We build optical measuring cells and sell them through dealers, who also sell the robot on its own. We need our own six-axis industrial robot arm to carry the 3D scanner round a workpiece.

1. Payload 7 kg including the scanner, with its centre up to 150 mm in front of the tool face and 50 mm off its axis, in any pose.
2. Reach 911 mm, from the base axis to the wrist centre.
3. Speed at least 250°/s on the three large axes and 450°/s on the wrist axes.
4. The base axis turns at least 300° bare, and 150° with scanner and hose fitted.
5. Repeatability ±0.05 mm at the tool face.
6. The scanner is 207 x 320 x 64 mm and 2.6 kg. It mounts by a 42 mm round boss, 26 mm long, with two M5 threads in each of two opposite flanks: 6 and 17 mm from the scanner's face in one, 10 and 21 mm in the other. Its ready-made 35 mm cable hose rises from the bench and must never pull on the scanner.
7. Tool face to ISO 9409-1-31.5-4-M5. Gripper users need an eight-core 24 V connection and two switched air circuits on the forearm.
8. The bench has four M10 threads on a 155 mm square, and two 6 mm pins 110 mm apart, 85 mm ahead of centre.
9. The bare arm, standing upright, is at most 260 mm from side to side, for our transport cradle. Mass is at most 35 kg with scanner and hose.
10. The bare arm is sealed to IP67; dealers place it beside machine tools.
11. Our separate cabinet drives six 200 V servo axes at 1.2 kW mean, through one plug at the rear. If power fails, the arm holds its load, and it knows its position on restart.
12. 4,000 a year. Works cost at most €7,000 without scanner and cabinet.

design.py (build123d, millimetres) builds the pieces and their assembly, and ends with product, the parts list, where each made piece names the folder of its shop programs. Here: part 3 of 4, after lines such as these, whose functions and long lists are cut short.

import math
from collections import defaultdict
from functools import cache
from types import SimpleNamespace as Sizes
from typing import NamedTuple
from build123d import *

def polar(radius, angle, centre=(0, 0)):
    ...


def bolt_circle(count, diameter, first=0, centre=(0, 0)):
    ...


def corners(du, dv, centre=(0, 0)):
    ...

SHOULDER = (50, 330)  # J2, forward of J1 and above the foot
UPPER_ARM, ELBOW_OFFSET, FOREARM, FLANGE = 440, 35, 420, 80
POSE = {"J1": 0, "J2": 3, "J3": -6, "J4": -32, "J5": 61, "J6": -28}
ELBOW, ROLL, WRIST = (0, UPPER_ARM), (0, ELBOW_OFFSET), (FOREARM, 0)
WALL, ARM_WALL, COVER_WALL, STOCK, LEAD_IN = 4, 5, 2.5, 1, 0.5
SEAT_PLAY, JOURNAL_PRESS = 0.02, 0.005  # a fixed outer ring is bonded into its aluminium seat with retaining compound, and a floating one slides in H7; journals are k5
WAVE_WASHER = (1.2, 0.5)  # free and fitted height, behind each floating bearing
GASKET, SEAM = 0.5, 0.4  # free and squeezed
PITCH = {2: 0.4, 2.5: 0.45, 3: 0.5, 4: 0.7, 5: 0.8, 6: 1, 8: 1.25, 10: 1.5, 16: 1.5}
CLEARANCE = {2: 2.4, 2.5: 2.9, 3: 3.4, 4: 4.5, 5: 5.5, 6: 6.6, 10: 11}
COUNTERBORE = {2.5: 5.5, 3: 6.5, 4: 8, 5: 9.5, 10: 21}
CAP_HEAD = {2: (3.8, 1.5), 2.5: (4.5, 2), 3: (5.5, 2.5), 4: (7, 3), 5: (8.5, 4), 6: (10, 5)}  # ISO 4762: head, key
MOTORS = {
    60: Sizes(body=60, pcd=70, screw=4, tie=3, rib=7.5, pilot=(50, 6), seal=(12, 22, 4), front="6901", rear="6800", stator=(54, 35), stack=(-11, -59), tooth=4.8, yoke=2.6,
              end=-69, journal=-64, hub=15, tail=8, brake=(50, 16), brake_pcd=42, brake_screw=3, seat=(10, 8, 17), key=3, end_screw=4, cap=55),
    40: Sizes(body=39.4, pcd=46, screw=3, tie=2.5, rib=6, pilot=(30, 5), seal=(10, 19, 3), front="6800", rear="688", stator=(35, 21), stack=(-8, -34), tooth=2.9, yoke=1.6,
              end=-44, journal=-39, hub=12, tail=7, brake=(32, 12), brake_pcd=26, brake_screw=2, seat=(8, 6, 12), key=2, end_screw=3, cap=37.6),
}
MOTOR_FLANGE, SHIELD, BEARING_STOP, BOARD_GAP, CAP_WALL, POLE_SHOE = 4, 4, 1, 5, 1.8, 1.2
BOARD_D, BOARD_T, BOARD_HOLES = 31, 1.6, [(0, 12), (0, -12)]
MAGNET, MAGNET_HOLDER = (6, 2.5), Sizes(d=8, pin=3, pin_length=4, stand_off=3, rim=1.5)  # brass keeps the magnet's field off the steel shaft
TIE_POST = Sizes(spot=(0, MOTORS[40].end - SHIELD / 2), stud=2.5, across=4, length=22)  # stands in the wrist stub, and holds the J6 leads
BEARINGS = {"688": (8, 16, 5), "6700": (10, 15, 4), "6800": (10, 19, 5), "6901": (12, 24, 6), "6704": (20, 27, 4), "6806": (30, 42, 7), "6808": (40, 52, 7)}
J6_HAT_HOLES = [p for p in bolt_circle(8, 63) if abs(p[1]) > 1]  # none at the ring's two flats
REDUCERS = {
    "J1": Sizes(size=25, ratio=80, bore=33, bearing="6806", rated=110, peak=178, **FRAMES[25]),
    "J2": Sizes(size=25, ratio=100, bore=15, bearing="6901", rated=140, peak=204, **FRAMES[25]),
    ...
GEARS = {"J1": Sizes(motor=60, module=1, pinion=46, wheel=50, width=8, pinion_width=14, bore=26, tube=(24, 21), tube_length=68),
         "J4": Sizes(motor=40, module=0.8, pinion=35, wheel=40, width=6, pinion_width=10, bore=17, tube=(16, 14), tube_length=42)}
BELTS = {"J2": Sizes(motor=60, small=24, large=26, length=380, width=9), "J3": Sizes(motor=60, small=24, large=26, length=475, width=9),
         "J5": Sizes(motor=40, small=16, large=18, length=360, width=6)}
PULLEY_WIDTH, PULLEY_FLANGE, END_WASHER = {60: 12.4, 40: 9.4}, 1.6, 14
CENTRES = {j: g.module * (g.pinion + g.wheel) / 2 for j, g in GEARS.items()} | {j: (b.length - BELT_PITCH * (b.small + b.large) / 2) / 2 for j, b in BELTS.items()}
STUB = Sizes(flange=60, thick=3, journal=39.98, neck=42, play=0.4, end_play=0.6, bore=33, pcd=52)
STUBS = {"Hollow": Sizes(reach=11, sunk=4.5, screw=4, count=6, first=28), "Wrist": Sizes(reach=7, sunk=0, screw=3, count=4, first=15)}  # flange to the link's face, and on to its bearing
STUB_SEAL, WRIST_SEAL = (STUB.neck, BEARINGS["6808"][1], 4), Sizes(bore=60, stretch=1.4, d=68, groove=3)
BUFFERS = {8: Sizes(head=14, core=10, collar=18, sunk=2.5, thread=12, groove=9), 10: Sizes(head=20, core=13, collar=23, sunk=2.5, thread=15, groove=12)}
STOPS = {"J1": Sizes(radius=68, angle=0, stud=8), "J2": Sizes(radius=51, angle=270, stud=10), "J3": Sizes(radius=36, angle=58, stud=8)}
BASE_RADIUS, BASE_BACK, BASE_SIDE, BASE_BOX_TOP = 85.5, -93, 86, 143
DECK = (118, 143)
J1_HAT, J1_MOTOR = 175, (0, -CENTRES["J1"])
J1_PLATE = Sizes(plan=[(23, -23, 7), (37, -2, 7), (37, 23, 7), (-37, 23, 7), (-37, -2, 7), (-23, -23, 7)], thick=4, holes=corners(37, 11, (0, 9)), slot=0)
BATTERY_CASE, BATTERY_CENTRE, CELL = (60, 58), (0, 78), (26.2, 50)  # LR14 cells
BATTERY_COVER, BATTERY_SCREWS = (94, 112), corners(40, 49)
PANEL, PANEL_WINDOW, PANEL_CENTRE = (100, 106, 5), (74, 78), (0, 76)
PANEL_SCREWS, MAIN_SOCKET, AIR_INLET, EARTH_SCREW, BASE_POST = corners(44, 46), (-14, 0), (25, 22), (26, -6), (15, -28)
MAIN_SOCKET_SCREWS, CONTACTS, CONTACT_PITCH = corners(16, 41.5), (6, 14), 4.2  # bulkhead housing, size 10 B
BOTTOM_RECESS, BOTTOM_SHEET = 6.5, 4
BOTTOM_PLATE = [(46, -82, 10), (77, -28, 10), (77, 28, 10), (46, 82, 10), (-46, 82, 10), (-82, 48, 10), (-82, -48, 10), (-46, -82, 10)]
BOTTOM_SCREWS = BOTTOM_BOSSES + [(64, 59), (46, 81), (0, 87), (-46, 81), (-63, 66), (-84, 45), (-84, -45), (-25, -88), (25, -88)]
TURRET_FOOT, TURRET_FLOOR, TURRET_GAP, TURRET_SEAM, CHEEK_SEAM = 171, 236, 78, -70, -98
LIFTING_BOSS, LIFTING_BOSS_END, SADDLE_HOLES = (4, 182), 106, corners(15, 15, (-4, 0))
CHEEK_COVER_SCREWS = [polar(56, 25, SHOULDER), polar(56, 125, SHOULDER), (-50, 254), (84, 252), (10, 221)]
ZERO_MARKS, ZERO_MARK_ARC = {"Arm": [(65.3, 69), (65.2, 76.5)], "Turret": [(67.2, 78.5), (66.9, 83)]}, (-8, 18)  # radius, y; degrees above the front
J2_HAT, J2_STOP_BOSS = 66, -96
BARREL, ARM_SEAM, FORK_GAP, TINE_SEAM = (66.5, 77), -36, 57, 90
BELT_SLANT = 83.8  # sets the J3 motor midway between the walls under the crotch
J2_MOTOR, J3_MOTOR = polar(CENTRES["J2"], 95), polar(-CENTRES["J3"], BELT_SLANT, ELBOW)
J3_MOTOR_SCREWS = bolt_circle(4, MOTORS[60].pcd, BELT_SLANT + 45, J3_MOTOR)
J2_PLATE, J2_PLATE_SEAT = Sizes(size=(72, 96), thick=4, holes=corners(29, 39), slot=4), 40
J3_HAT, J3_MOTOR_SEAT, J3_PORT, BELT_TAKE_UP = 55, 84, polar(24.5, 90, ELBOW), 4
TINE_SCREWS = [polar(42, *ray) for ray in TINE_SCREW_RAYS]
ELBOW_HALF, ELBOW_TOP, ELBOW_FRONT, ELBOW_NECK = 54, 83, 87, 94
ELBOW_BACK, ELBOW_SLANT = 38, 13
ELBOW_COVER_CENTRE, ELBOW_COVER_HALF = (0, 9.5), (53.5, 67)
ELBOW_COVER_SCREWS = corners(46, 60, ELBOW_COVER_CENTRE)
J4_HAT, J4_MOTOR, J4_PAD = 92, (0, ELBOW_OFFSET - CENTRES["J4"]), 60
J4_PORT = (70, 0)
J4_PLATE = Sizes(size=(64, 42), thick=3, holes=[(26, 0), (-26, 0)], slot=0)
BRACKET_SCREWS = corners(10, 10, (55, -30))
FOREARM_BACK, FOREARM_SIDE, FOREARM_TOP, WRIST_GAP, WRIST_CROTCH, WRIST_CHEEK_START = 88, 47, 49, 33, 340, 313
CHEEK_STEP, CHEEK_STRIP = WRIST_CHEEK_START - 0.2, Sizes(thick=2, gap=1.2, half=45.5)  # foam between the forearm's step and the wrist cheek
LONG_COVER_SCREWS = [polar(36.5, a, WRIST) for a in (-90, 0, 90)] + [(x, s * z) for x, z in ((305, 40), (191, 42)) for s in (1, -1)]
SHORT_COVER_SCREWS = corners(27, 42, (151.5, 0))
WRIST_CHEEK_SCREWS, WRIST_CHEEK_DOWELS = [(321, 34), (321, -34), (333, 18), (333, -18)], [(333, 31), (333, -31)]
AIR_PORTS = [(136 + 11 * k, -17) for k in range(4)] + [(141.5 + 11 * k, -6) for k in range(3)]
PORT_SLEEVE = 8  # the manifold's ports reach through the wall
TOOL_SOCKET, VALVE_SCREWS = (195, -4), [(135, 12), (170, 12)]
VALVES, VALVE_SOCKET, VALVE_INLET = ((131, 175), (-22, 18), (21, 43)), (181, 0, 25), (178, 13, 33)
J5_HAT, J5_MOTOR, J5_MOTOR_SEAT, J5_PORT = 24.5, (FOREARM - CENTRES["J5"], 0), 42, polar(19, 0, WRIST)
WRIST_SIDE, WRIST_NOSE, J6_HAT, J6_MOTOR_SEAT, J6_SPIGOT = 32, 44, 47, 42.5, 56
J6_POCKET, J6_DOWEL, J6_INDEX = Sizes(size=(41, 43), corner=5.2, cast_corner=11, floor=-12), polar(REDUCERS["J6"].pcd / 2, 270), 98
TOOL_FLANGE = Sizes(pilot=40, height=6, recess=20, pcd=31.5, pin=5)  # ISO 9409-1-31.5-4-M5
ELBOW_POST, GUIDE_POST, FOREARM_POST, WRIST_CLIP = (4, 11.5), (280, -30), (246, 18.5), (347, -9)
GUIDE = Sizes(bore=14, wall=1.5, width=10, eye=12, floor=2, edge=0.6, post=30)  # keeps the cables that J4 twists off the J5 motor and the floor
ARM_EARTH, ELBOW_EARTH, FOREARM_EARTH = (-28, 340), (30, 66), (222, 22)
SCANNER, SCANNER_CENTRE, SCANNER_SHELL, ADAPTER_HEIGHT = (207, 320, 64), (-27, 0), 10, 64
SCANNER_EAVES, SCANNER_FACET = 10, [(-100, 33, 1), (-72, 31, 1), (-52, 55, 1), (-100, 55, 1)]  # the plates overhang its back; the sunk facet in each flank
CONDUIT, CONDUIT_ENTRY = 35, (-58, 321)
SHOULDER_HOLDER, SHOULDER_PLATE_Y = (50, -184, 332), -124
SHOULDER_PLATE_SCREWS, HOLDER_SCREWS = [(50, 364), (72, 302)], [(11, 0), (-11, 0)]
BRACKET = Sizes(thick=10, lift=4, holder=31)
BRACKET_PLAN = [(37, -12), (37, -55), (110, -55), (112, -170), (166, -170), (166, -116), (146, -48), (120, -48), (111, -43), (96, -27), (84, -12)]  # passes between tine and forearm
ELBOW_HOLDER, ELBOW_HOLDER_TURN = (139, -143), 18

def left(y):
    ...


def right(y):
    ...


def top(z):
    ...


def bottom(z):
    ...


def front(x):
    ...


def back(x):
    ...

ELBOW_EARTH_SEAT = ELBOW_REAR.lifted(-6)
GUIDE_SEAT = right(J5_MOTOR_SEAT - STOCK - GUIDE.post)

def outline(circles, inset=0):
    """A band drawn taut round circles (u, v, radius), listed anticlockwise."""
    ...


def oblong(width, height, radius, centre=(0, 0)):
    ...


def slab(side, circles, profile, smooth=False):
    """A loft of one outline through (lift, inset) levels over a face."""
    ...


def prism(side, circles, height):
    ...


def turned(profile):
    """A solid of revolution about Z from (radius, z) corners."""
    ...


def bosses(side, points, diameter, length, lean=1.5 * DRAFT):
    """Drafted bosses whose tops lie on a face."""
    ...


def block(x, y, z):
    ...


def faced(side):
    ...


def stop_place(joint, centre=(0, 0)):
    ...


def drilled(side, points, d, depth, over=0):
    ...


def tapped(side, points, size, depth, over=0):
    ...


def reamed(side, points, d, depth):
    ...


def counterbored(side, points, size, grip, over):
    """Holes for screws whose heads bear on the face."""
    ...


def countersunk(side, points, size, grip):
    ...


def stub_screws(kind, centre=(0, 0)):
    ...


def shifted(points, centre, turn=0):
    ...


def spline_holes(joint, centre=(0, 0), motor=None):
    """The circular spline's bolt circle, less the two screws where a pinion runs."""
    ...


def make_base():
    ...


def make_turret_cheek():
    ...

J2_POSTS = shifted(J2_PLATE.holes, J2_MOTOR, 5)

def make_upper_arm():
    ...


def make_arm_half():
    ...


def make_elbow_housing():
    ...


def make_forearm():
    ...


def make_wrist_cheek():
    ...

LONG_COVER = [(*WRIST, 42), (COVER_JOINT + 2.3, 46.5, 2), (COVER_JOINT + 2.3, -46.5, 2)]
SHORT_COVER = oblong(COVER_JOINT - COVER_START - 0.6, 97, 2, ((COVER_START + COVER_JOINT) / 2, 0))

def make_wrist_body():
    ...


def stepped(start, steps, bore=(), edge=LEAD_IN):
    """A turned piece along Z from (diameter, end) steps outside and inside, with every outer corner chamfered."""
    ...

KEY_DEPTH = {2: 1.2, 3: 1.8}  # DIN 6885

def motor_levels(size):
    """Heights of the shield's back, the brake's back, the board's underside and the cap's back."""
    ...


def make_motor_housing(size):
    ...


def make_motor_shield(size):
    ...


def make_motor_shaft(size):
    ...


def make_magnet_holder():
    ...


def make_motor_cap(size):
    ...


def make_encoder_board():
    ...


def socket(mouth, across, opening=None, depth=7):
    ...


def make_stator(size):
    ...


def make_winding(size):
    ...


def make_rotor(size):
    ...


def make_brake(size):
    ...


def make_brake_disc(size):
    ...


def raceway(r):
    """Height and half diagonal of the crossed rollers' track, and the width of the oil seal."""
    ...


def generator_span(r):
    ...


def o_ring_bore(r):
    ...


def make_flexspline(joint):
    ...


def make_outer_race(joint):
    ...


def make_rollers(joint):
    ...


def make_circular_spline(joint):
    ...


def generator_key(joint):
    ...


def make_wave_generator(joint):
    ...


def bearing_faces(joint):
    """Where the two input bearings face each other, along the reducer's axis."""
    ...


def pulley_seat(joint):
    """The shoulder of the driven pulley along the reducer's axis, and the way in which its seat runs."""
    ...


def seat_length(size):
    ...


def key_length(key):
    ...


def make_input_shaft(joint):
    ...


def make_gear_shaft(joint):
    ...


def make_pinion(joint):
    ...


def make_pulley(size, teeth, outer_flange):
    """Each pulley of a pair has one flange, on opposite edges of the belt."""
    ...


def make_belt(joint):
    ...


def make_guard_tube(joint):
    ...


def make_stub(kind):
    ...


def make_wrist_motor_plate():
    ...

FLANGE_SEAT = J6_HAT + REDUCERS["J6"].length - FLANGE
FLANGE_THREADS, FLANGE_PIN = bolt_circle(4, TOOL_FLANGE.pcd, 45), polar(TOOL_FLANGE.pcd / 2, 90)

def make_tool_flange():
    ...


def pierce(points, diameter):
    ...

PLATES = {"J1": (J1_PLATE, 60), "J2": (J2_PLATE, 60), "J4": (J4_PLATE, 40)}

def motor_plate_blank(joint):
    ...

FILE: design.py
@cache
def make_motor_plate(joint):
    plate, size = PLATES[joint]
    with BuildPart() as part:
        add(motor_plate_blank(joint))
        countersunk(top(plate.thick), bolt_circle(4, MOTORS[size].pcd, 45), MOTORS[size].screw, plate.thick)
    return part.part


@cache
def connector_plate_blank():
    with BuildPart() as part:
        with BuildSketch():
            RectangleRounded(*PANEL[:2], 6)
            with Locations(MAIN_SOCKET):
                RectangleRounded(35, 65, 3, mode=Mode.SUBTRACT)
        extrude(amount=PANEL[2])
        pierce([AIR_INLET], 12.3)
    return part.part


@cache
def make_connector_plate():
    with BuildPart() as part:
        add(connector_plate_blank())
        drilled(top(PANEL[2]), PANEL_SCREWS + [BASE_POST], CLEARANCE[4], PANEL[2] + 0.5)
        tapped(top(PANEL[2]), shifted(MAIN_SOCKET_SCREWS, MAIN_SOCKET) + [EARTH_SCREW], 4, PANEL[2] + 1.5)
    return part.part


@cache
def make_bottom_plate():
    with BuildPart() as part:
        add(prism(top(0), BOTTOM_PLATE, BOTTOM_SHEET))
        pierce(BOTTOM_SCREWS, 3.6)
    return part.part


SHOULDER_PLATE_FEET = [CHEEK_COVER_SCREWS[4], LIFTING_BOSS]


@cache
def make_shoulder_plate():
    with BuildPart() as part:
        add(prism(top(0), [(*SHOULDER, 47), (*LIFTING_BOSS, 9)], 3))
        pierce(SHOULDER_PLATE_SCREWS + SHOULDER_PLATE_FEET + shifted(HOLDER_SCREWS, SHOULDER_HOLDER[::2], 90), 4.8)
    return part.part


@cache
def elbow_bracket_blank():
    with BuildPart() as part:
        with BuildSketch() as plan:
            Polygon(*BRACKET_PLAN, align=None)
            fillet(plan.vertices(), 4)
        extrude(amount=BRACKET.thick)
    return part.part

@cache
def make_elbow_bracket():
    with BuildPart() as part:
        add(elbow_bracket_blank())
        drilled(top(BRACKET.thick), BRACKET_SCREWS + shifted(HOLDER_SCREWS, ELBOW_HOLDER, ELBOW_HOLDER_TURN), CLEARANCE[4], BRACKET.thick + 0.5)
    return part.part


def rim(piece, side, screws, heads=()):
    """A gasket that follows a machined rim, and clears the screw heads beside it."""
    faces = [side.plane.to_local_coords(f) for f in piece.faces().filter_by(GeomType.PLANE).filter_by(side.plane)]
    face = max((f for f in faces if abs(f.center().Z) < 0.01), key=lambda f: f.area)
    with BuildPart() as part:
        extrude(face, GASKET, dir=(0, 0, 1))
        pierce(screws, 4.3)
        for head in heads:
            pierce([head], COUNTERBORE[4])
    return part.part


def frame(circles, width, screws, size):
    """A gasket of even width, with an eye at each screw."""
    with BuildPart() as part:
        with BuildSketch():
            add(Face(outline(circles, -5), [outline(circles, width)]))
            with Locations(screws):
                Circle(size / 2 + 3.6)
            add(Face(outline(circles)), mode=Mode.INTERSECT)
        extrude(amount=GASKET)
        pierce(screws, size + 0.3)
    return part.part


GASKETS = {
    "Cheek cover": lambda: rim(make_turret_cheek(), right(CHEEK_SEAM), CHEEK_COVER_SCREWS),
    "Tine cover": lambda: rim(make_arm_half(), right(-TINE_SEAM), TINE_SCREWS, [polar(-BELT_TAKE_UP / 2, BELT_SLANT, p) for p in J3_MOTOR_SCREWS]),
    "Elbow cover": lambda: frame(oblong(*(2 * h for h in ELBOW_COVER_HALF), 6, ELBOW_COVER_CENTRE), 5, ELBOW_COVER_SCREWS, 4),
    "Long cover": lambda: frame(LONG_COVER, 5, LONG_COVER_SCREWS, 3),
    "Short cover": lambda: frame(SHORT_COVER, 5, SHORT_COVER_SCREWS, 3),
    "Connector plate": lambda: frame(oblong(*PANEL[:2], 6, PANEL_CENTRE), 8, shifted(PANEL_SCREWS, PANEL_CENTRE), 4),
    "Bottom plate": lambda: rim(make_base(), bottom(BOTTOM_RECESS), BOTTOM_SCREWS),
    "Battery cover": lambda: frame(oblong(*BATTERY_COVER, 7, BATTERY_CENTRE), 5, shifted(BATTERY_SCREWS, BATTERY_CENTRE), 4),
}


@cache
def make_cheek_strip():
    with BuildPart() as part:
        add(block((CHEEK_STEP, CHEEK_STEP + CHEEK_STRIP.thick), (-FOREARM_SIDE, -WRIST_GAP), (-CHEEK_STRIP.half, CHEEK_STRIP.half)))
    return part.part


@cache
def make_gasket(where):
    return GASKETS[where]()


# ================================================================ battery, sockets, valves
CELLS, CASE_SCREWS, CASE_RIM = corners(13.8, 13.8), [(0, 37), (0, -37)], 4
FUSE_BOARD, FUSE_BOARD_HOLES, FUSE_BOARD_SEAT = 36, [(-9, 12), (-9, -12)], CASE_RIM - BATTERY_CASE[1] - 4
CASE_LEADS = (-24, -18, CASE_RIM - BATTERY_CASE[1])


@cache
def make_battery_board():
    with BuildPart() as part:
        with BuildSketch():
            Rectangle(FUSE_BOARD, FUSE_BOARD)
            with Locations(FUSE_BOARD_HOLES):
                Circle(CLEARANCE[3] / 2, mode=Mode.SUBTRACT)
        extrude(amount=BOARD_T)
    return part.part


@cache
def battery_cover_casting():
    width, height = BATTERY_COVER
    with BuildPart() as part:
        add(slab(top(0), oblong(width, height, 7), [(SEAM - STOCK / 2, 0), (3, 0.2), (3.6, 1)]))
        add(slab(top(0), oblong(width - 16, height - 14, 14), [(2, 0), (7.5, 1.5), (9, 4)]))
        add(slab(top(0), oblong(width - 21, height - 19, 11.5), [(-1, 0), (6.5, 1.8)]), mode=Mode.SUBTRACT)
    return part.part


@cache
def make_battery_cover():
    with BuildPart() as part:
        add(battery_cover_casting())
        faced(bottom(SEAM))
        counterbored(top(3), BATTERY_SCREWS, 4, 3, 3)
    return part.part


@cache
def make_battery_case():
    width, depth = BATTERY_CASE
    with BuildPart() as part:
        add([prism(top(CASE_RIM - depth), oblong(width, width, 12), depth), prism(top(0), oblong(width + 4, 86, 12), 2)])
        add(prism(top(CASE_RIM - 3), oblong(width - 3, width - 3, 11), 3), mode=Mode.SUBTRACT)
        add(bosses(top(CASE_RIM - 3), CELLS, CELL[0] + 0.4, CELL[1], 0), mode=Mode.SUBTRACT)
        pierce(CASE_SCREWS, CLEARANCE[3])
        add(bosses(bottom(FUSE_BOARD_SEAT), FUSE_BOARD_HOLES, 7.5, 5))
        add(bosses(bottom(FUSE_BOARD_SEAT), FUSE_BOARD_HOLES, 3, 7.5, 0), mode=Mode.SUBTRACT)
    return part.part


@cache
def make_contact_lid():
    with BuildPart() as part:
        add(prism(top(CASE_RIM - 3), oblong(BATTERY_CASE[0] - 3, BATTERY_CASE[0] - 3, 11), 3))
    return part.part


@cache
def make_cell():
    with BuildPart() as part:
        stepped(0, [(CELL[0], CELL[1] - 1.5), (7, CELL[1])])
    return part.part


@cache
def make_socket_housing():
    with BuildPart() as part:
        add([prism(top(0), oblong(43, 93, 4), 5), prism(top(0), oblong(43, 73, 5), 28)])
        add(prism(top(0), oblong(34, 64, 3), 28), mode=Mode.SUBTRACT)
        add([at * Solid.make_cylinder(3, 5) for side in (front(21), back(-21)) for at in side.spots([(20, 16), (-20, 16)])])
        pierce(MAIN_SOCKET_SCREWS, CLEARANCE[4])
    return part.part


@cache
def make_socket_insert():
    with BuildPart() as part:
        add(prism(top(-6), oblong(34, 64, 3), 30))
        with Locations((0, 0, 24)), GridLocations(CONTACT_PITCH, CONTACT_PITCH, *CONTACTS):
            Box(2, 2, 12, mode=Mode.SUBTRACT)
    return part.part


def hexagon(across, z0, z1):
    return Solid.extrude(Face(Wire.make_polygon([(*polar(across / math.sqrt(3), 60 * k), z0) for k in range(6)])), (0, 0, z1 - z0))


@cache
def make_air_inlet():
    with BuildPart() as part:
        stepped(-16, [(12, 10)])
        add(hexagon(17, 0, 5))
        pierce([(0, 0)], 4)
    return part.part


@cache
def make_inlet_nut():
    with BuildPart() as part:
        add(hexagon(15, 0, 4))
        pierce([(0, 0)], 12)
    return part.part


@cache
def make_tool_socket():
    with BuildPart() as part:
        stepped(-10, [(16, 0), (21, 2.5), (15, 10)], [(0, 4), (11, 10)])
        add(block((-2.2, 2.2), (-5.7, 5.7), (-10, -5.5)), mode=Mode.SUBTRACT)
    return part.part


@cache
def make_zero_mark(link):
    ((r0, y0), (r1, y1)), arc = ZERO_MARKS[link], ZERO_MARK_ARC[1] - ZERO_MARK_ARC[0]
    with BuildPart() as part:
        with BuildSketch():
            Polygon((r0, y0), (r0 + 0.5, y0), (r1 + 0.5, y1), (r1, y1), align=None)
        revolve(axis=Axis.Y, revolution_arc=arc)
        with BuildSketch(Plane.XY.rotated((0, arc / 2, 0))):  # the index line
            Polygon((r0 + 0.25, y0), (r0 + 1, y0), (r1 + 1, y1), (r1 + 0.25, y1), align=None)
        extrude(amount=0.3, both=True, mode=Mode.SUBTRACT)
    return part.part


@cache
def make_valve_block():
    x, y, z = VALVES
    with BuildPart() as part:
        add(block(x, y, (z[0] + 10, z[1])))
        add([block(x, (y[0] + 21 * k, y[0] + 21 * k + 19), (z[0], z[0] + 10)) for k in range(2)])
        socket(VALVE_SOCKET, (9.6, 6.2))
        add(bosses(front(VALVE_INLET[0]), [VALVE_INLET[1:]], 8, 4, 0))
        add(bosses(top(FOREARM_TOP), AIR_PORTS, PORT_SLEEVE - 0.2, FOREARM_TOP - z[1], 0))
        add(bosses(top(z[1]), VALVE_SCREWS, 3, 7, 0) + bosses(top(FOREARM_TOP), AIR_PORTS, 5, 7, 0), mode=Mode.SUBTRACT)
    return part.part


# ================================================================ scanner and conduit holders
ADAPTER, SCANNER_BOSS, SCANNER_SCREWS = 52, (42, 26), {1: [(0, -6), (0, -17)], -1: [(0, -10), (0, -21)]}  # staggered, so that it fits one way only
SCANNER_SOCKET = (-62, -70, -21)


@cache
def make_scanner_adapter():
    with BuildPart() as part:
        stepped(-3, [(ADAPTER, ADAPTER_HEIGHT)], [(TOOL_FLANGE.pilot + 0.02, 0), (20, 5), (SCANNER_BOSS[0], ADAPTER_HEIGHT)])
        drilled(bottom(0), FLANGE_THREADS, CLEARANCE[5], 5.5)
        reamed(bottom(0), [FLANGE_PIN], TOOL_FLANGE.pin, 6)
        for side in (front(ADAPTER / 2 - 1), back(1 - ADAPTER / 2)):
            counterbored(side, shifted(SCANNER_SCREWS[side.way], (0, ADAPTER_HEIGHT)), 5, 4.5, 1.5)
    return part.part


@cache
def make_scanner_body():
    depth, width, height = SCANNER
    with BuildPart() as part:
        add(prism(top(SCANNER_SHELL), oblong(depth - 4 - SCANNER_EAVES, width - 4, 6, (SCANNER_CENTRE[0] + SCANNER_EAVES / 2, 0)), height - 2 * SCANNER_SHELL))
        add([prism(side, SCANNER_FACET, 3) for side in (left(width / 2 - 3.5), right(3.5 - width / 2))], mode=Mode.SUBTRACT)
        lenses = front(SCANNER_CENTRE[0] + depth / 2 - 2).spots([(y, height / 2) for y in (-125, 0, 125)])
        add([at * turned([(15, -1), (19, -1), (19, 4), (17, 4)]) for at in lenses])
    return part.part


def scanner_shell(z, way):
    depth, width, _ = SCANNER
    return slab(top(z), oblong(depth, width, 4, SCANNER_CENTRE), [(0, 0), (way * (SCANNER_SHELL - 2), 0), (way * SCANNER_SHELL, 1.5)])


@cache
def make_scanner_floor():
    (boss, length), (x, y, z) = SCANNER_BOSS, SCANNER_SOCKET
    with BuildPart() as part:
        add(scanner_shell(SCANNER_SHELL, -1))
        add(bosses(bottom(-length), [(0, 0)], boss - 0.05, length, 0))
        add(bosses(front(boss / 2), SCANNER_SCREWS[1], 5, 10, 0) + bosses(back(-boss / 2), SCANNER_SCREWS[-1], 5, 10, 0), mode=Mode.SUBTRACT)
        add(prism(left(y), [(x, z, CONDUIT / 2 + 3), (x + 19, 1, 1.5), (x - 19, 1, 1.5)], 34))
    return part.part


@cache
def make_scanner_roof():
    with BuildPart() as part:
        add(scanner_shell(SCANNER[2] - SCANNER_SHELL, 1))
    return part.part


@cache
def make_scanner_panel():
    depth, width, height = SCANNER
    with BuildPart() as part:
        with BuildSketch(Plane.XY.offset(height)):
            with Locations(SCANNER_CENTRE):
                RectangleRounded(depth - 4, width - 4, 3)
            for k in range(28):  # the star of vents
                length = (44, 26, 36, 20)[k % 4]
                with Locations(polar(20 + length / 2, k * 360 / 28, (SCANNER_CENTRE[0] + 6, 0))):
                    Rectangle(length, 1.6, k * 360 / 28, mode=Mode.SUBTRACT)
        extrude(amount=1)
    return part.part


@cache
def make_conduit_holder(height, diameter, length, play):
    """A ring along X on a foot that stands on z = 0; its two halves are drawn as one"""
    r, bore, ribs = diameter / 2, (CONDUIT + play) / 2, [k * length / 5 for k in (-1.5, -0.5, 0.5, 1.5)]
    waist = [p for z in ribs for p in ((r, z - 1.5), (r - 3, z - 1.5), (r - 3, z + 1.5), (r, z + 1.5))] if diameter > 60 else []
    with BuildPart() as part:
        add(front(0).at((0, height)) * turned([(0, -length / 2 - 4), (bore + 3, -length / 2 - 4), (bore + 3, -length / 2), (r - 2, -length / 2), (r, 2 - length / 2), *waist,
                                               (r, length / 2 - 2), (r - 2, length / 2), (bore + 3, length / 2), (bore + 3, length / 2 + 4), (0, length / 2 + 4)]))
        add([prism(top(0), oblong(length - 6, 34, 8), height), prism(top(0), oblong(length + 2, 44, 8), 5)])
        add(front(-length).at((0, height)) * Solid.make_cylinder(bore, 2 * length), mode=Mode.SUBTRACT)
        add(block((-50, 50), (-50, 50), (-30, 0)), mode=Mode.SUBTRACT)
        add(bosses(bottom(0), HOLDER_SCREWS, 4, 11, 0), mode=Mode.SUBTRACT)
    return part.part


# ================================================================ standard parts
@cache
def make_ring(bore, diameter, height):
    with BuildPart() as part:
        with BuildSketch():
            Circle(diameter / 2)
            if bore:
                Circle(bore / 2, mode=Mode.SUBTRACT)
        extrude(amount=height)
    return part.part


@cache
def make_bearing_ring(number, outer):
    bore, diameter, width = BEARINGS[number]
    radius, land, ball, edge = (bore, diameter)[outer] / 2, bore / 2 + 0.16 * (diameter - bore), 0.06 * (diameter - bore), 0.2
    gap, play, corner = 0.3 * outer, 0.03 * outer, radius + (-edge if outer else edge)
    half = [(radius, edge), (corner, 0), (land + gap, 0), (land + gap, width / 2 - ball - gap + play)]
    with BuildPart() as part:  # the balls and their cage as one ridge of the outer ring
        add(turned(half + [(land - ball + play, width / 2)] + [(r, width - z) for r, z in half[::-1]]))
    return part.part


@cache
def make_oil_seal(bore, diameter, height):
    a, b = bore / 2, diameter / 2
    lip = (b - a) / 3
    with BuildPart() as part:  # lip and rubber jacket are drawn squeezed, as fitted
        add(turned([(a, 0), (a + lip, 0), (a + lip, height / 2), (b - lip, height / 2), (b - lip, 0), (b, 0), (b, height), (a + lip / 2, height), (a, height / 3)]))
    return part.part


@cache
def make_o_ring(bore):
    with BuildPart() as part:
        Torus(bore / 2 + 0.5, 0.5)
    return part.part


@cache
def make_key(key):
    with BuildPart() as part:
        with BuildSketch(Plane.YZ):
            SlotOverall(key_length(key), key, 90)
        extrude(amount=key)
    return part.part


@cache
def make_screw(standard, size, length):
    r, (head, key) = size / 2, CAP_HEAD[size]
    shank = [(0, -length), (r - 0.12 * size, -length), (r, 0.12 * size - length)]
    crown, top_z, key = {"ISO4762": ([(r, 0), (head / 2, 0), (head / 2, 0.9 * size), (0.45 * head, size)], size, key),
                         "ISO7380": ([(r, 0), (1.9 * r, 0), (1.9 * r, 0.16 * r), (1.7 * r, 0.46 * r), (1.3 * r, 0.84 * r), (0.8 * r, 1.1 * r)], 1.1 * r, key - 0.5),
                         "ISO10642": ([(r, -1.24 * r), (2.24 * r, 0)], 0, key - 0.5), "ISO4026": ([(r, 0)], 0, r)}[standard]
    with BuildPart() as part:
        add(turned(shank + crown + [(0, top_z)]))
        add(hexagon(key, top_z - 0.45 * size, top_z), mode=Mode.SUBTRACT)
    return part.part


@cache
def make_buffer(stud):
    b = BUFFERS[stud]
    height = b.sunk + b.groove + 0.5
    with BuildPart() as part:
        stepped(-b.thread, [(stud, 0), (b.collar, b.sunk), (b.head, height)], edge=0.3)
        add(hexagon(6, height - 5, height), mode=Mode.SUBTRACT)
    return part.part


@cache
def make_wrist_seal():
    a, b, heel, face = WRIST_SEAL.bore / 2, WRIST_SEAL.d / 2, -WRIST_SEAL.groove, WRIST_GAP - WRIST_SIDE
    free = a - WRIST_SEAL.stretch / 2
    with BuildPart() as part:  # the lip is drawn bent, as fitted
        add(turned([(free, heel), (b, heel), (b, heel + 1.8), (a + 1.5, heel + 1.8), (b, face - 0.6), (b, face), (b - 1, face), (a, heel + 2.2), (free, heel + 2.2)]))
    return part.part


@cache
def make_post(length, stud):
    with BuildPart() as part:
        add(hexagon(max(8, stud + 2), 0, length))
        add(bosses(top(length), [(0, 0)], 4, 9, 0), mode=Mode.SUBTRACT)
        add(bosses(top(0), [(0, 0)], stud, 1.5 * stud, 0) if stud else bosses(bottom(0), [(0, 0)], 4, 9, 0), mode=Mode.ADD if stud else Mode.SUBTRACT)
    return part.part


@cache
def make_tie_post():
    with BuildPart() as part:
        add(hexagon(TIE_POST.across, 0, TIE_POST.length))
        add(bosses(top(0), [(0, 0)], TIE_POST.stud, 4, 0))
    return part.part


@cache
def make_cable_guide(gate):
    """A smooth eye along X: the half with the foot, or the gate that shuts it; hinge and latch are left undrawn"""
    g, radius = GUIDE, GUIDE.bore / 2 + GUIDE.wall
    with BuildPart() as part:
        with BuildSketch(Plane.YZ):
            Rectangle(2 * radius, g.eye, align=(Align.CENTER, Align.MIN))
            with Locations((0, g.eye)):
                Circle(radius)
                Circle(g.bore / 2, mode=Mode.SUBTRACT)
        extrude(amount=g.width / 2, both=True)
        fillet(part.edges().filter_by(GeomType.CIRCLE).group_by(SortBy.RADIUS)[0], g.edge)
        split(bisect_by=Plane.XY.offset(g.eye), keep=Keep.TOP if gate else Keep.BOTTOM)
        if not gate:
            with Locations((0, 0, g.eye)):
                CounterBoreHole(CLEARANCE[4] / 2, COUNTERBORE[4] / 2, g.eye - g.floor)
    return part.part


def clip_eye(bore):
    return (bore / 2 + 6.5, 0, bore / 2 + 1)


@cache
def make_cable_clip(bore):
    x, _, z = clip_eye(bore)
    with BuildPart() as part:
        with BuildSketch(Plane.XZ):
            with Locations((x, z)):
                Circle(bore / 2 + 1)
            with Locations((-4.5, 0)):
                Rectangle(x + 4.5, 2, align=Align.MIN)
            with Locations((x, z)):
                Circle(bore / 2, mode=Mode.SUBTRACT)
        extrude(amount=4.5, both=True)
        pierce([(0, 0)], CLEARANCE[4])
    return part.part


FRAME = {"base": Rot(0, 0, -90)}
FRAME["turret"] = FRAME["base"] * Rot(0, 0, POSE["J1"])
FRAME["upper arm"] = FRAME["turret"] * Pos(SHOULDER[0], 0, SHOULDER[1]) * Rot(0, POSE["J2"], 0)
FRAME["elbow"] = FRAME["upper arm"] * Pos(0, 0, UPPER_ARM) * Rot(0, -POSE["J3"], 0)
FRAME["forearm"] = FRAME["elbow"] * Pos(0, 0, ELBOW_OFFSET) * Rot(POSE["J4"], 0, 0)
FRAME["wrist"] = FRAME["forearm"] * Pos(FOREARM, 0, 0) * Rot(0, -POSE["J5"], 0)
FRAME["flange"] = FRAME["wrist"] * Pos(FLANGE, 0, 0) * Rot(POSE["J6"], 0, 0)
LINKS = list(FRAME)
AXES = {"J1": (0, 0, 1), "J2": (0, 1, 0), "J3": (0, -1, 0), "J4": (1, 0, 0), "J5": (0, -1, 0), "J6": (1, 0, 0)}

# Where each reducer lies, with the links that carry its hat and its circular spline; where each motor lies, and on which link.
REDUCER_AT = {"J1": (FRAME["base"] * bottom(J1_HAT).at(), "turret", "base"),
              "J2": (FRAME["upper arm"] * left(J2_HAT).at(), "upper arm", "turret"),
              "J3": (FRAME["upper arm"] * left(J3_HAT).at(ELBOW), "elbow", "upper arm"),
              "J4": (FRAME["elbow"] * back(J4_HAT).at(ROLL), "forearm", "elbow"),
              "J5": (FRAME["forearm"] * left(J5_HAT).at(WRIST), "wrist", "forearm"),
              "J6": (FRAME["wrist"] * front(J6_HAT).at(), "wrist", "flange")}
REDUCER_TURN = {"J1": (-POSE["J1"], 0), "J2": (0, -POSE["J2"]), "J3": (ELBOW_SLANT - POSE["J3"], 0), "J4": (-POSE["J4"], 0), "J5": (-POSE["J5"], 0), "J6": (0, POSE["J6"])}
MOTOR_AT = {"J1": (FRAME["base"] * top(DECK[0] - J1_PLATE.thick).at(J1_MOTOR) * Rot(0, 0, 180), "base", 60),
            "J2": (FRAME["upper arm"] * left(J2_PLATE_SEAT - J2_PLATE.thick).at(J2_MOTOR) * Rot(0, 0, -95), "upper arm", 60),
            "J3": (FRAME["upper arm"] * left(J3_MOTOR_SEAT).at(J3_MOTOR) * Rot(0, 0, 180 - BELT_SLANT), "upper arm", 60),
            "J4": (FRAME["elbow"] * front(J4_PAD - J4_PLATE.thick).at(J4_MOTOR) * Rot(0, 0, -90), "elbow", 40),
            "J5": (FRAME["forearm"] * left(J5_MOTOR_SEAT).at(J5_MOTOR) * Rot(0, 0, 180), "forearm", 40),
            "J6": (FRAME["wrist"] * front(J6_MOTOR_SEAT).at() * Rot(0, 0, 180), "wrist", 40)}
BATTERY_AT = FRAME["base"] * left(BASE_SIDE).at(BATTERY_CENTRE)
MOTOR_RATING = {60: "200 V 600 W, 1.9 N m rated, 5.7 N m peak, 6000 rpm", 40: "200 V 150 W, 0.38 N m rated, 1.1 N m peak, 8500 rpm"}
BRAKE_RATING = {"J1": 1.1, "J2": 2, "J3": 1.1, "J4": 0.3, "J5": 0.3, "J6": 0.3}  # N m: each holds 1.5 times its joint's load, and slips near its reducer's peak

YELLOW, GREY, BLACK, ANODISED = "#f2c400 paint", "#45474a paint", "black paint", "black anodised aluminium"
STEEL, PLASTIC = 7.8, 1.3  # g/cm3
UP, DOWN, OUT = (0, 0, 1), (0, 0, -1), (1, 0, 0)
PIECES, SHAPES, PLACES, BODIES, JOINS, NAMED = {}, {}, defaultdict(list), {link: [] for link in LINKS}, [], {}


def point(frame, local=(0, 0, 0)):
    return [round(v, 3) for v in (frame * Pos(*local)).position]


def way(frame, local=UP):
    return [round(v, 6) for v in (frame * Pos(*local)).position - frame.position]


def lift(z):
    return Pos(0, 0, z)


def on(link, side, points):
    return [FRAME[link] * at for at in side.spots(points)]


def made(name, shape, material, finish):
    PIECES[name], SHAPES[name] = {"folder": name.lower().replace(" ", "_"), "material": material, "finish": finish}, shape
    return name


def bought(name, shape, what, finish=None, density=None, **more):
    entry = {"bought": what} | ({"finish": finish} if finish else {}) | ({"grams": round(shape.volume * density / 1000, 1)} if density else {})
    PIECES[name], SHAPES[name] = entry | more, shape
    return name


def threads(side, points, size, depth, male=False):
    return [{"male": male, "d": size, "pitch": PITCH.get(size, 1), "from": point(at), "to": point(at, (0, 0, -depth))} for at in side.spots(points)]


def screw(size, length, standard="ISO4762"):
    kind = {"ISO4762": "Cap screw", "ISO7380": "Button screw", "ISO10642": "Countersunk screw", "ISO4026": "Port plug"}[standard]
    return bought(f"{kind} M{size}x{length}, thread lock", make_screw(standard, size, length), f"{standard} M{size}x{length}", "blackened steel")


def button(size, length):
    return screw(size, length, "ISO7380")


def join(a, b, how):
    JOINS.append([a, b, how])


class Bench:
    """The steps in which one sub-assembly, or the whole robot, is put together."""

    def __init__(self, name=""):
        self.name, self.steps = name, []

    def unit(self, items, come, travel=150):
        """Puts (piece, body, place) items in one step, and gives the copies' names."""
        names = []
        for piece, body, at in items:
            PLACES[piece].append(at)
            names.append(f"{piece}-{len(PLACES[piece])}")
            BODIES.setdefault(body, []).append(names[-1])
        self.steps.append({"put": names} | ({"from": come, "travel": travel} if self.steps else {}))
        return names

    def put(self, piece, body, at=None, come=UP, travel=150):
        at = FRAME[body] if at is None else at
        return self.unit([(piece, body, at)], way(at, come), travel)[0]

    def each(self, piece, body, places, travel=150):
        return self.unit([(piece, body, at) for at in places], way(places[0]), travel)

    def screws(self, piece, link, side, points):
        return self.each(piece, link, on(link, side, points))

    def mount(self, group, come, travel=200):
        self.steps += [{"group": group.name, "steps": group.steps}, {"put": ["@" + group.name], "from": come, "travel": travel}]

    def bearing(self, number, at, housing, shaft, come=UP):
        """A sealed ball bearing; gives its inner and its outer ring."""
        bore, diameter, width = BEARINGS[number]
        listed = bore <= 25 and number[1] != "7"
        what = (f"BEARING {number}",) if listed else (f"ball bearing {number}-2RS, {bore} x {diameter} x {width}", "steel", 6)
        inner = bought(f"Bearing {number} inner ring", make_bearing_ring(number, False), *what)
        outer = bought(f"Bearing {number} outer ring", make_bearing_ring(number, True), *what)
        return self.unit([(inner, shaft, at), (outer, housing, at)], way(at, come))

    def wave_washer(self, number, body, at):
        """Drawn as the flat ring that it fills when fitted"""
        bore, od, _ = BEARINGS[number]
        ring = make_ring(od - (3.5 if od - bore > 7 else 2.4), od - 0.2, WAVE_WASHER[1])
        self.put(bought(f"Wave washer {od}", ring, f"wave spring washer for a bore of {od}, free height {WAVE_WASHER[0]}", "steel", 3), body, at, DOWN)

    def key(self, key, body, at, diameter, shaft):
        piece = bought(f"Key {key}x{key}x{key_length(key)}", make_key(key), f"parallel key DIN 6885 A {key} x {key} x {key_length(key)}", "steel", STEEL)
        join(self.put(piece, body, at * Pos(diameter / 2 - KEY_DEPTH[key], 0, 0), OUT, 5), shaft, "press")  # seat P9, drawn at the nominal width

    def end_screw(self, body, at, size):
        d = MOTORS[size].end_screw
        self.put(bought(f"End washer M{d}", make_ring(d + 0.3, END_WASHER, 1), f"large washer {d + 0.3} x {END_WASHER} x 1", "zinc steel", STEEL), body, at)
        self.put(button(d, 8), body, at * lift(1))

    def wheel(self, piece, body, at, size, shaft):
        """A pinion or pulley on its keyed seat, whose shoulder lies at the place given."""
        self.key(MOTORS[size].key, body, at * lift(seat_length(size) / 2 - 0.1), MOTORS[size].seat[0], shaft)
        name = self.put(piece, body, at)
        self.end_screw(body, at * lift(seat_length(size)), size)
        return name

    def gasket(self, where, link, side):
        piece = made(f"{where} gasket", make_gasket(where), "rubber NBR", "black rubber")
        at = FRAME[link] * Location(side.plane) * lift((side.way * SEAM - GASKET) / 2)
        return self.put(piece, link, at, (0, 0, side.way))

    def earth_stud(self, name, link, side, spot):
        NAMED[name], = self.screws(bought("Earth washer", make_ring(4.3, 9, 0.8), "ISO7089 M4"), link, side, [spot])
        self.screws(screw(4, 6), link, side.lifted(0.8), [spot])

    def dowels(self, link, side, points, host, d=6, length=16):
        pin = bought(f"Dowel {d}x{length}", make_ring(0, d, length), f"ISO2338 {d}x{length}")  # m6 in a reamed hole; both drawn at the nominal size
        for name in self.each(pin, link, on(link, side.lifted(-length / 2 - 0.5), points)):
            join(name, host, "press")

    def buffer(self, joint, link, side, centre=(0, 0)):
        stud = STOPS[joint].stud
        b = BUFFERS[stud]
        what = f"collar stop bolt M{stud}, steel 12.9, head {b.core} in a urethane jacket of {b.head}, thread lock"
        piece = bought(f"Stop buffer M{stud}", make_buffer(stud), what, "blackened steel", 6, threads=threads(top(0), [(0, 0)], stud, b.thread, True))
        self.screws(piece, link, side.lifted(-b.sunk), [stop_place(joint, centre)])

    def grease_plug(self, size, link, side, spot):
        self.screws(screw(size, size, "ISO4026"), link, side, [spot])

    def stub_bearing(self, kind, link, side, host, fork):
        """The bearing on a joint's cable side, in which the fork's stub slides, and the seal outside it."""
        at, (neck, seat, width) = FRAME[link] * side.at(), STUB_SEAL
        join(self.bearing("6808", at * lift(-STUBS[kind].sunk - BEARINGS["6808"][2]), link, fork)[1], host, "glue")
        if kind == "Wrist":
            seal = bought("Wrist face seal", make_wrist_seal(), f"axial lip seal {WRIST_SEAL.bore} x {WRIST_SEAL.d}, free height 5", "black rubber", 1.8, material="rubber FKM")
        else:
            seal = bought("Stub oil seal", make_oil_seal(neck, seat + SEAT_PLAY, width), f"rotary shaft seal {neck} x {seat} x {width}", "black rubber", 2, material="rubber FKM")
            at *= lift(-width)
        join(self.put(seal, link, at), host, "press")

    def stub(self, kind, link, side, centre):
        size = STUBS[kind].screw
        self.screws(made(f"{kind} stub", make_stub(kind), "stainless steel 420", "stainless steel"), link, side, [centre])
        self.screws(button(size, 2 * size + 2), link, side.lifted(STUB.thick), stub_screws(kind, centre))

    def clip(self, name, bore, link, side, spot, turn):
        at = FRAME[link] * side.at(spot) * Rot(0, 0, turn)
        copy = self.put(bought(f"Cable clip {bore}", make_cable_clip(bore), f"P-clip for a bundle of {bore} mm, PA6", "black plastic", PLASTIC), link, at)
        self.put(button(4, 8), link, at * lift(2))
        NAMED[name] = {"by": copy, "at": point(at, clip_eye(bore)), "along": way(at, (0, 1, 0)), "after": copy}


def post(length, stud=0):
    holes = threads(top(length), [(0, 0)], 4, 9) + (threads(top(0), [(0, 0)], stud, 1.5 * stud, True) if stud else threads(bottom(0), [(0, 0)], 4, 9))
    if stud > 4:
        return bought("Plate stand-off", make_post(length, stud), f"hexagon reducing spacer M{stud} to M4 x {length}", "blackened steel", STEEL, threads=holes)
    return bought(f"Clip {'stud' if stud else 'post'} {length}", make_post(length, stud), f"hexagon spacer M4 x {length}, aluminium", "aluminium", 2.7, threads=holes)


def cable_guide(gate=False):
    what = f"screw-on cable guide with a hinged, latching gate, bore {GUIDE.bore}, heat-stabilised PA66"
    return bought("Cable guide gate" if gate else "Cable guide", make_cable_guide(gate), what, "black plastic", PLASTIC)


def spacer(bore, diameter, length):
    return bought(f"Spacer {diameter}x{length}", make_ring(bore, diameter, length), f"spacer sleeve {bore} x {diameter} x {length}", "blackened steel", STEEL)


def pulley(name, size, teeth, outer_flange):
    return made(name, make_pulley(size, teeth, outer_flange), "aluminium 7075-T6", "aluminium")

# ================================================================ sub-assemblies
def motor(joint):
    """A servo motor with brake and encoder, its mounting plate, and its pinion or pulley."""
    at, link, size = MOTOR_AT[joint]
    m, rotor, b = MOTORS[size], f"{joint} rotor", Bench(f"{joint} motor")
    shield_z, brake_z, board_z, _ = motor_levels(size)
    kit, brake = f"frameless servo motor {m.stator[0]} x {m.stack[0] - m.stack[1]}, {MOTOR_RATING[size]}", f"spring-applied brake 24 V, {BRAKE_RATING[joint]} N m"
    brake_name = "J2 brake" if joint == "J2" else f"Motor {size} brake"

    def rear(z, points):
        return [at * spot for spot in bottom(z).spots(points)]

    housing = b.put(made(f"Motor {size} housing", make_motor_housing(size), "aluminium A380", BLACK), link, at)
    stator, winding = b.unit([(bought(f"Motor {size} stator", make_stator(size), kit, "steel", 7.6), link, at),
                              (bought(f"Motor {size} winding", make_winding(size), kit, "copper", 5), link, at)], way(at, DOWN))
    front_rings = b.bearing(m.front, at * lift(BEARING_STOP - BEARINGS[m.front][2]), link, rotor, DOWN)
    shaft = b.put(made(f"Motor {size} shaft", make_motor_shaft(size), "alloy steel 42CrMo4", "steel"), rotor, at, DOWN)
    magnets = b.put(bought(f"Motor {size} rotor", make_rotor(size), kit, "steel", 7.5), rotor, at, DOWN)
    width = BEARINGS[m.rear][2]
    rear_rings = b.bearing(m.rear, at * lift(m.journal - width), link, rotor, DOWN)
    b.wave_washer(m.rear, link, at * lift(m.journal - width - WAVE_WASHER[1]))
    b.put(made(f"Motor {size} shield", make_motor_shield(size), "aluminium A380", "aluminium"), link, at, DOWN)
    b.each(screw(m.tie, 10), link, rear(shield_z, bolt_circle(2, m.pcd, 135)))
    coil, disc = b.unit([(bought(brake_name, make_brake(size), brake, "zinc steel", 6.5, threads=threads(bottom(brake_z), BOARD_HOLES, 2, 5)), link, at),
                         (bought(f"{brake_name} disc", make_brake_disc(size), brake, "blackened steel", 5), rotor, at)], way(at, DOWN))
    b.each(screw(m.brake_screw, m.brake[1] + 4), link, rear(brake_z, bolt_circle(3, m.brake_pcd, 60)))
    holder, = b.each(made("Magnet holder", make_magnet_holder(), "brass C360", "brass"), rotor, rear(brake_z, [(0, 0)]))
    magnet, = b.each(bought("Encoder magnet", make_ring(0, *MAGNET), "SmCo sensor magnet 6 x 2.5, diametrically magnetised", "chrome", 8.3), rotor, rear(brake_z, [(0, 0)]))
    b.each(spacer(2.2, 4, BOARD_GAP), link, rear(brake_z, BOARD_HOLES))
    board = b.put(made("Encoder board", make_encoder_board(), "FR4", "green plastic"), link, at * lift(board_z), DOWN)
    b.each(screw(2, 10), link, rear(board_z, BOARD_HOLES))
    b.put(made(f"Motor {size} cap", make_motor_cap(size), "PBT-GF30", "#c0281e plastic"), link, at, DOWN)
    b.each(screw(m.tie, 12), link, rear(shield_z - 2, bolt_circle(2, m.pcd, 45)))
    seal = bought(f"Motor {size} oil seal", make_oil_seal(*m.seal), "rotary shaft seal {} x {} x {}".format(*m.seal), "black rubber", 2, material="rubber FKM")
    lip_out = at * bottom(m.pilot[1]).at()  # the seal's open side faces away from the motor, toward the grease
    for pair in ((b.put(seal, link, lip_out, DOWN), housing), (stator, housing), (front_rings[0], shaft), (rear_rings[0], shaft)):
        join(*pair, "press")
    for pair in ((magnets, shaft), (disc, shaft), (holder, shaft), (magnet, holder), (front_rings[1], housing)):
        join(*pair, "glue")
    flange = bolt_circle(4, m.pcd, 45)
    if joint in PLATES:
        b.put(made(f"{joint} motor plate", make_motor_plate(joint), "mild steel S235", "zinc steel"), link, at * Rot(0, 0, 180 if joint == "J1" else 90))
        b.each(screw(m.screw, 10, "ISO10642"), link, [at * s for s in top(PLATES[joint][0].thick).spots(flange)])
    if joint == "J6":
        b.put(made("J6 motor plate", make_wrist_motor_plate(), "aluminium 6061-T6", ANODISED), link, at * lift(-J6_MOTOR_SEAT))
        b.each(screw(m.screw, 10, "ISO10642"), link, [at * s for s in top(J6_HAT + 1 - J6_MOTOR_SEAT).spots(flange)])
        b.key(m.key, rotor, at * lift(sum(m.seat[1:]) / 2 - 0.1), m.seat[0], shaft)
    else:
        wheel = (made(f"{joint} pinion", make_pinion(joint), "alloy steel 42CrMo4", "steel") if joint in GEARS else pulley(f"Motor {size} pulley", size, BELTS[joint].small, False))
        NAMED[joint, "driver"] = b.wheel(wheel, rotor, at * lift(m.seat[1]), size, shaft)
    NAMED[joint, "motor"] = Sizes(stator=stator, rotor=magnets, winding=winding, brake=coil, board=board)
    return b


def reducer(b, joint, host, screw_piece, holes=None):
    """Puts a joint's reducer and input shaft on the piece that carries its hat.

    Wave generator and bearings are pressed onto the shaft at the bench; that set then slides into the flexspline without force.
    """
    (at, hat, spline), r = REDUCER_AT[joint], REDUCERS[joint]
    hat_at, spline_at = (at * Rot(0, 0, a) for a in REDUCER_TURN[joint])
    fast, fast_at = f"{joint} input" if r.bearing else f"{joint} rotor", at * Rot(0, 0, 90 if r.bearing else 180)
    what = f"strain wave reducer size {r.size}, ratio {r.ratio}, hat type with crossed roller bearing and oil seal"
    _, _, seal = raceway(r)
    shaft = Bench(f"{joint} input shaft")
    cam = (bought(f"{joint} wave generator", make_wave_generator(joint), what, "steel", 6), fast, fast_at)
    if r.bearing:
        piece = (made(f"{joint} gear shaft", make_gear_shaft(joint), "alloy steel 42CrMo4", "steel") if joint in GEARS
                 else made(f"{joint} input shaft", make_input_shaft(joint), "alloy steel 42CrMo4", "steel"))
        NAMED[joint, "shaft"] = shaft.put(piece, fast, fast_at)
        shaft.key(generator_key(joint), fast, fast_at * lift(sum(generator_span(r)) / 2), r.bore, NAMED[joint, "shaft"])
        generator = shaft.put(*cam, DOWN if joint in GEARS else UP)
        fixed = shaft.bearing(r.bearing, at * lift(bearing_faces(joint)[0] - BEARINGS[r.bearing][2]), hat, fast, DOWN)
        floating = shaft.bearing(r.bearing, at * lift(bearing_faces(joint)[1]), spline, fast)
        for pressed in (generator, fixed[0], floating[0]):
            join(pressed, NAMED[joint, "shaft"], "press")
        join(fixed[1], host, "glue")
    b.put(bought(f"O-ring {o_ring_bore(r)}x1", make_o_ring(o_ring_bore(r)), f"ORING {o_ring_bore(r)}x1"), hat, at * lift(0.4))
    parts = b.unit([(bought(f"{joint} flexspline", make_flexspline(joint), what, "blackened steel", STEEL), hat, hat_at),
                    (bought(f"{joint} circular spline", make_circular_spline(joint), what, "steel", STEEL,
                            threads=threads(top(r.length), spline_holes(joint), r.screw, 2 * r.screw + 1)), spline, spline_at),
                    (bought(f"{joint} output bearing outer ring", make_outer_race(joint), what, "blackened steel", STEEL), hat, hat_at),
                    (bought(f"{joint} crossed rollers", make_rollers(joint), what, "steel", 6), hat, hat_at),
                    (bought(f"{joint} output oil seal", make_oil_seal(r.spline, round(r.spline + 2 * seal, 2), 2.5), what, "black rubber", 2), hat, hat_at * lift(r.ring - 2.5))], way(at))
    b.each(screw_piece, hat, [hat_at * s for s in top(r.ring).spots(holes or r.hat_holes)])
    if r.bearing:
        b.mount(shaft, way(at))
    else:
        generator = b.put(*cam)
    NAMED[joint, "reducer"] = [generator, parts[joint == "J6"]]


def preload(b, joint):
    """The wave washer behind the input shaft's floating bearing, in the piece that carries the circular spline."""
    (at, _, spline), number = REDUCER_AT[joint], REDUCERS[joint].bearing
    b.wave_washer(number, spline, at * lift(bearing_faces(joint)[1] + BEARINGS[number][2]))


def guard_tube(b, joint, host):
    at, hat, _ = REDUCER_AT[joint]
    tube = made(f"{joint} guard tube", make_guard_tube(joint), "aluminium 6061-T6", "aluminium")
    join(b.put(tube, hat, at * lift(-BEARINGS[REDUCERS[joint].bearing][2] - 2)), host, "press")


def driven_pulley(b, joint):
    (shoulder, sense), belt = pulley_seat(joint), BELTS[joint]
    at = REDUCER_AT[joint][0] * Rot(0, 0, 90) * lift(shoulder) * Rot(90 - 90 * sense, 0, 0)
    NAMED[joint, "driven"] = b.wheel(pulley(f"{joint} pulley", belt.motor, belt.large, sense > 0), f"{joint} input", at, belt.motor, NAMED[joint, "shaft"])


def toothed_belt(b, joint):
    at, link, size = MOTOR_AT[joint]
    belt = BELTS[joint]
    piece = bought(f"{joint} belt", make_belt(joint), f"toothed belt HTD {belt.length}-5M-{belt.width}", "black rubber", 2.2, material="rubber CR")
    NAMED[joint, "belt"] = b.put(piece, link, at * Pos(-CENTRES[joint], 0, MOTORS[size].seat[1] + PULLEY_WIDTH[size] / 2))
    b.steps[-1] = {"put": [NAMED[joint, "belt"]], "in_place": "wound"}  # slipped on with the motor slid in, and tensioned by sliding it out


def tool_flange():
    """The dowel is pressed in on the bench, so that no press force passes through the reducer's bearing."""
    b, link = Bench("tool flange"), "flange"
    flange, = b.screws(made("Tool flange", make_tool_flange(), "alloy steel 42CrMo4", "nickel steel"), link, front(0), [(0, 0)])
    b.dowels(link, back(FLANGE_SEAT), [J6_DOWEL], flange, 3, 10)
    return b


def wrist():
    b, link, frame = Bench("wrist"), "wrist", FRAME["wrist"]
    body = b.put(made("Wrist body", make_wrist_body(), "aluminium A356", YELLOW), link)
    b.mount(motor("J6"), way(frame, OUT))
    stay = bought("Tie post", make_tie_post(), f"hexagon spacer M{TIE_POST.stud} x {TIE_POST.length}, thread lock", "nickel steel", STEEL, threads=threads(top(0), [(0, 0)], TIE_POST.stud, 4, True))
    b.each(stay, link, [MOTOR_AT["J6"][0] * front(MOTOR_AT["J6"][2] / 2).at(TIE_POST.spot)])
    reducer(b, "J6", body, screw(3, 25), J6_HAT_HOLES)
    b.end_screw("J6 rotor", MOTOR_AT["J6"][0] * lift(MOTORS[40].seat[2]), 40)
    b.mount(tool_flange(), way(frame, OUT))
    b.screws(screw(3, 8), "flange", front(-TOOL_FLANGE.height - 3.2), spline_holes("J6"))
    b.grease_plug(4, "flange", front(-TOOL_FLANGE.height), (0, 0))
    reducer(b, "J5", body, button(3, 16))
    b.stub_bearing("Wrist", link, right(-WRIST_SIDE), body, "forearm")
    return b


def forearm():
    b, link, frame = Bench("forearm"), "forearm", FRAME["forearm"]
    body = b.put(made("Forearm", make_forearm(), "aluminium A356", YELLOW), link)
    preload(b, "J5")
    b.mount(wrist(), way(frame, (0, -1, 0)))
    b.screws(screw(3, 10, "ISO10642"), link, left(FOREARM_SIDE), spline_holes("J5", WRIST))
    b.screws(post(GUIDE.post, 4), link, GUIDE_SEAT.lifted(-GUIDE.post), [GUIDE_POST])
    b.screws(cable_guide(), link, GUIDE_SEAT, [GUIDE_POST])
    b.screws(button(4, 8), link, GUIDE_SEAT.lifted(GUIDE.floor), [GUIDE_POST])
    b.mount(motor("J5"), way(frame, (0, -1, 0)))
    b.screws(button(3, 10), link, left(FOREARM_SIDE), bolt_circle(4, MOTORS[40].pcd, 45, J5_MOTOR))
    b.grease_plug(4, link, left(FOREARM_SIDE), J5_PORT)
    driven_pulley(b, "J5")
    toothed_belt(b, "J5")
    valves = bought("Valve block", make_valve_block(), "manifold with two 5/2 solenoid valves, 24 V 0.4 W, and seven M5 ports in sealed sleeves", "aluminium", 2,
                    threads=threads(top(VALVES[2][1]), VALVE_SCREWS, 3, 7) + threads(top(FOREARM_TOP), AIR_PORTS, 5, 7))
    b.put(valves, link, come=(0, -1, 0))
    b.steps[-1] = {"put": ["Valve block-1"], "path": [way(frame, move) for move in ((0, 0, -9), (-4, 0, -6), (0, -120, 0))]}
    b.screws(button(3, 10), link, top(FOREARM_TOP), VALVE_SCREWS)
    b.screws(button(5, 5), link, top(FOREARM_TOP), AIR_PORTS)  # the scanner needs no air, so the ports are plugged
    b.screws(bought("Tool socket", make_tool_socket(), "panel socket M12, 8 poles, thread M16, with a JST GH header at its back", "nickel steel", 5, threads=threads(top(0), [(0, 0)], 16, 10, True)),
             link, top(FOREARM_TOP), [TOOL_SOCKET])
    b.screws(post(35, 4), link, right(J5_MOTOR_SEAT - STOCK), [FOREARM_POST])
    b.earth_stud("forearm earth", link, right(J5_MOTOR_SEAT - STOCK / 2), FOREARM_EARTH)
    b.dowels(link, right(-WRIST_GAP), WRIST_CHEEK_DOWELS, body, 4, 10)
    strip = bought("Wrist cheek seal", make_cheek_strip(), "self-adhesive strip of closed-cell NBR foam, 14 x 2", "black rubber", 0.2, material="foam")
    join(b.put(strip, link, come=(0, -1, 0)), body, "glue")
    b.put(made("Wrist cheek", make_wrist_cheek(), "aluminium A380", YELLOW), link, come=(0, -1, 0))
    b.screws(screw(4, 12), link, right(-WRIST_GAP - 3), WRIST_CHEEK_SCREWS)
    b.stub("Wrist", link, right(-WRIST_GAP - 6), WRIST)
    b.clip("wrist", 4, link, right(-WRIST_GAP - 6.5), WRIST_CLIP, 90)
    guard_tube(b, "J4", body)
    reducer(b, "J4", body, button(3, 16))
    return b


def elbow():
    b, link, frame = Bench("elbow"), "elbow", FRAME["elbow"]
    body = b.put(made("Elbow housing", make_elbow_housing(), "aluminium A356", YELLOW), link)
    preload(b, "J4")
    b.mount(forearm(), way(frame, OUT))
    b.screws(screw(3, 16), link, back(J4_HAT - REDUCERS["J4"].length - 10), spline_holes("J4", ROLL, J4_MOTOR))
    b.mount(motor("J4"), way(frame, (-1, 0, 0)))
    b.screws(screw(4, 10), link, back(J4_PAD - J4_PLATE.thick), shifted(J4_PLATE.holes, J4_MOTOR))
    b.earth_stud("elbow earth", link, ELBOW_EARTH_SEAT, ELBOW_EARTH)
    reducer(b, "J3", body, screw(3, 20), [p for p in REDUCERS["J3"].hat_holes if p[0] > -38])
    b.grease_plug(4, link, top(ELBOW_TOP), J4_PORT)
    b.stub_bearing("Hollow", link, right(-ELBOW_HALF), body, "upper arm")
    return b


def upper_arm():
    b, link, frame = Bench("upper arm"), "upper arm", FRAME["upper arm"]
    inward = way(frame, (0, -1, 0))
    body = b.put(made("Upper arm", make_upper_arm(), "aluminium A356", YELLOW), link)
    reducer(b, "J2", body, screw(4, 30))
    driven_pulley(b, "J2")
    b.mount(motor("J2"), inward)
    toothed_belt(b, "J2")
    b.screws(screw(4, 12), link, right(J2_PLATE_SEAT - J2_PLATE.thick), J2_POSTS)
    b.mount(motor("J3"), inward)
    b.screws(button(4, 12), link, left(TINE_SEAM), J3_MOTOR_SCREWS)
    return b


def connector_plate():
    b, link = Bench("connector plate"), "base"
    inside, outside = front(BASE_BACK - SEAM), back(BASE_BACK - SEAM - PANEL[2])
    main, air, earth, stay = shifted([MAIN_SOCKET, AIR_INLET, EARTH_SCREW, BASE_POST], PANEL_CENTRE)
    b.screws(made("Connector plate", make_connector_plate(), "aluminium 6061-T6", GREY), link, inside.lifted(-PANEL[2]), [PANEL_CENTRE])
    at, what = on(link, outside, [main])[0], "heavy-duty bulkhead socket with gasket, size 10 B: 36 crimp contacts 400 V 10 A, 48 for signals, earthed frame"
    b.unit([(bought("Main socket housing", make_socket_housing(), what, "grey paint", 2.7), link, at),
            (bought("Main socket insert", make_socket_insert(), what, "grey plastic", PLASTIC), link, at)], way(at))
    b.screws(screw(4, 10), link, outside.lifted(5), shifted(MAIN_SOCKET_SCREWS, main))
    what = "bulkhead push-in fitting for a 4 mm hose"
    b.screws(bought("Air inlet", make_air_inlet(), what, "nickel steel", 8, threads=threads(top(0), [(0, 0)], 12, 16, True)), link, outside, [air])
    b.screws(bought("Air inlet nut", make_inlet_nut(), "lock nut M12 x 1", "nickel steel", 8, threads=threads(top(4), [(0, 0)], 12, 4)), link, inside, [air])
    b.earth_stud("plate earth", link, inside, earth)
    b.screws(post(85), link, inside, [stay])
    b.screws(screw(4, 12), link, outside, [stay])
    b.clip("base", 14, link, inside.lifted(85), stay, 180)
    return b
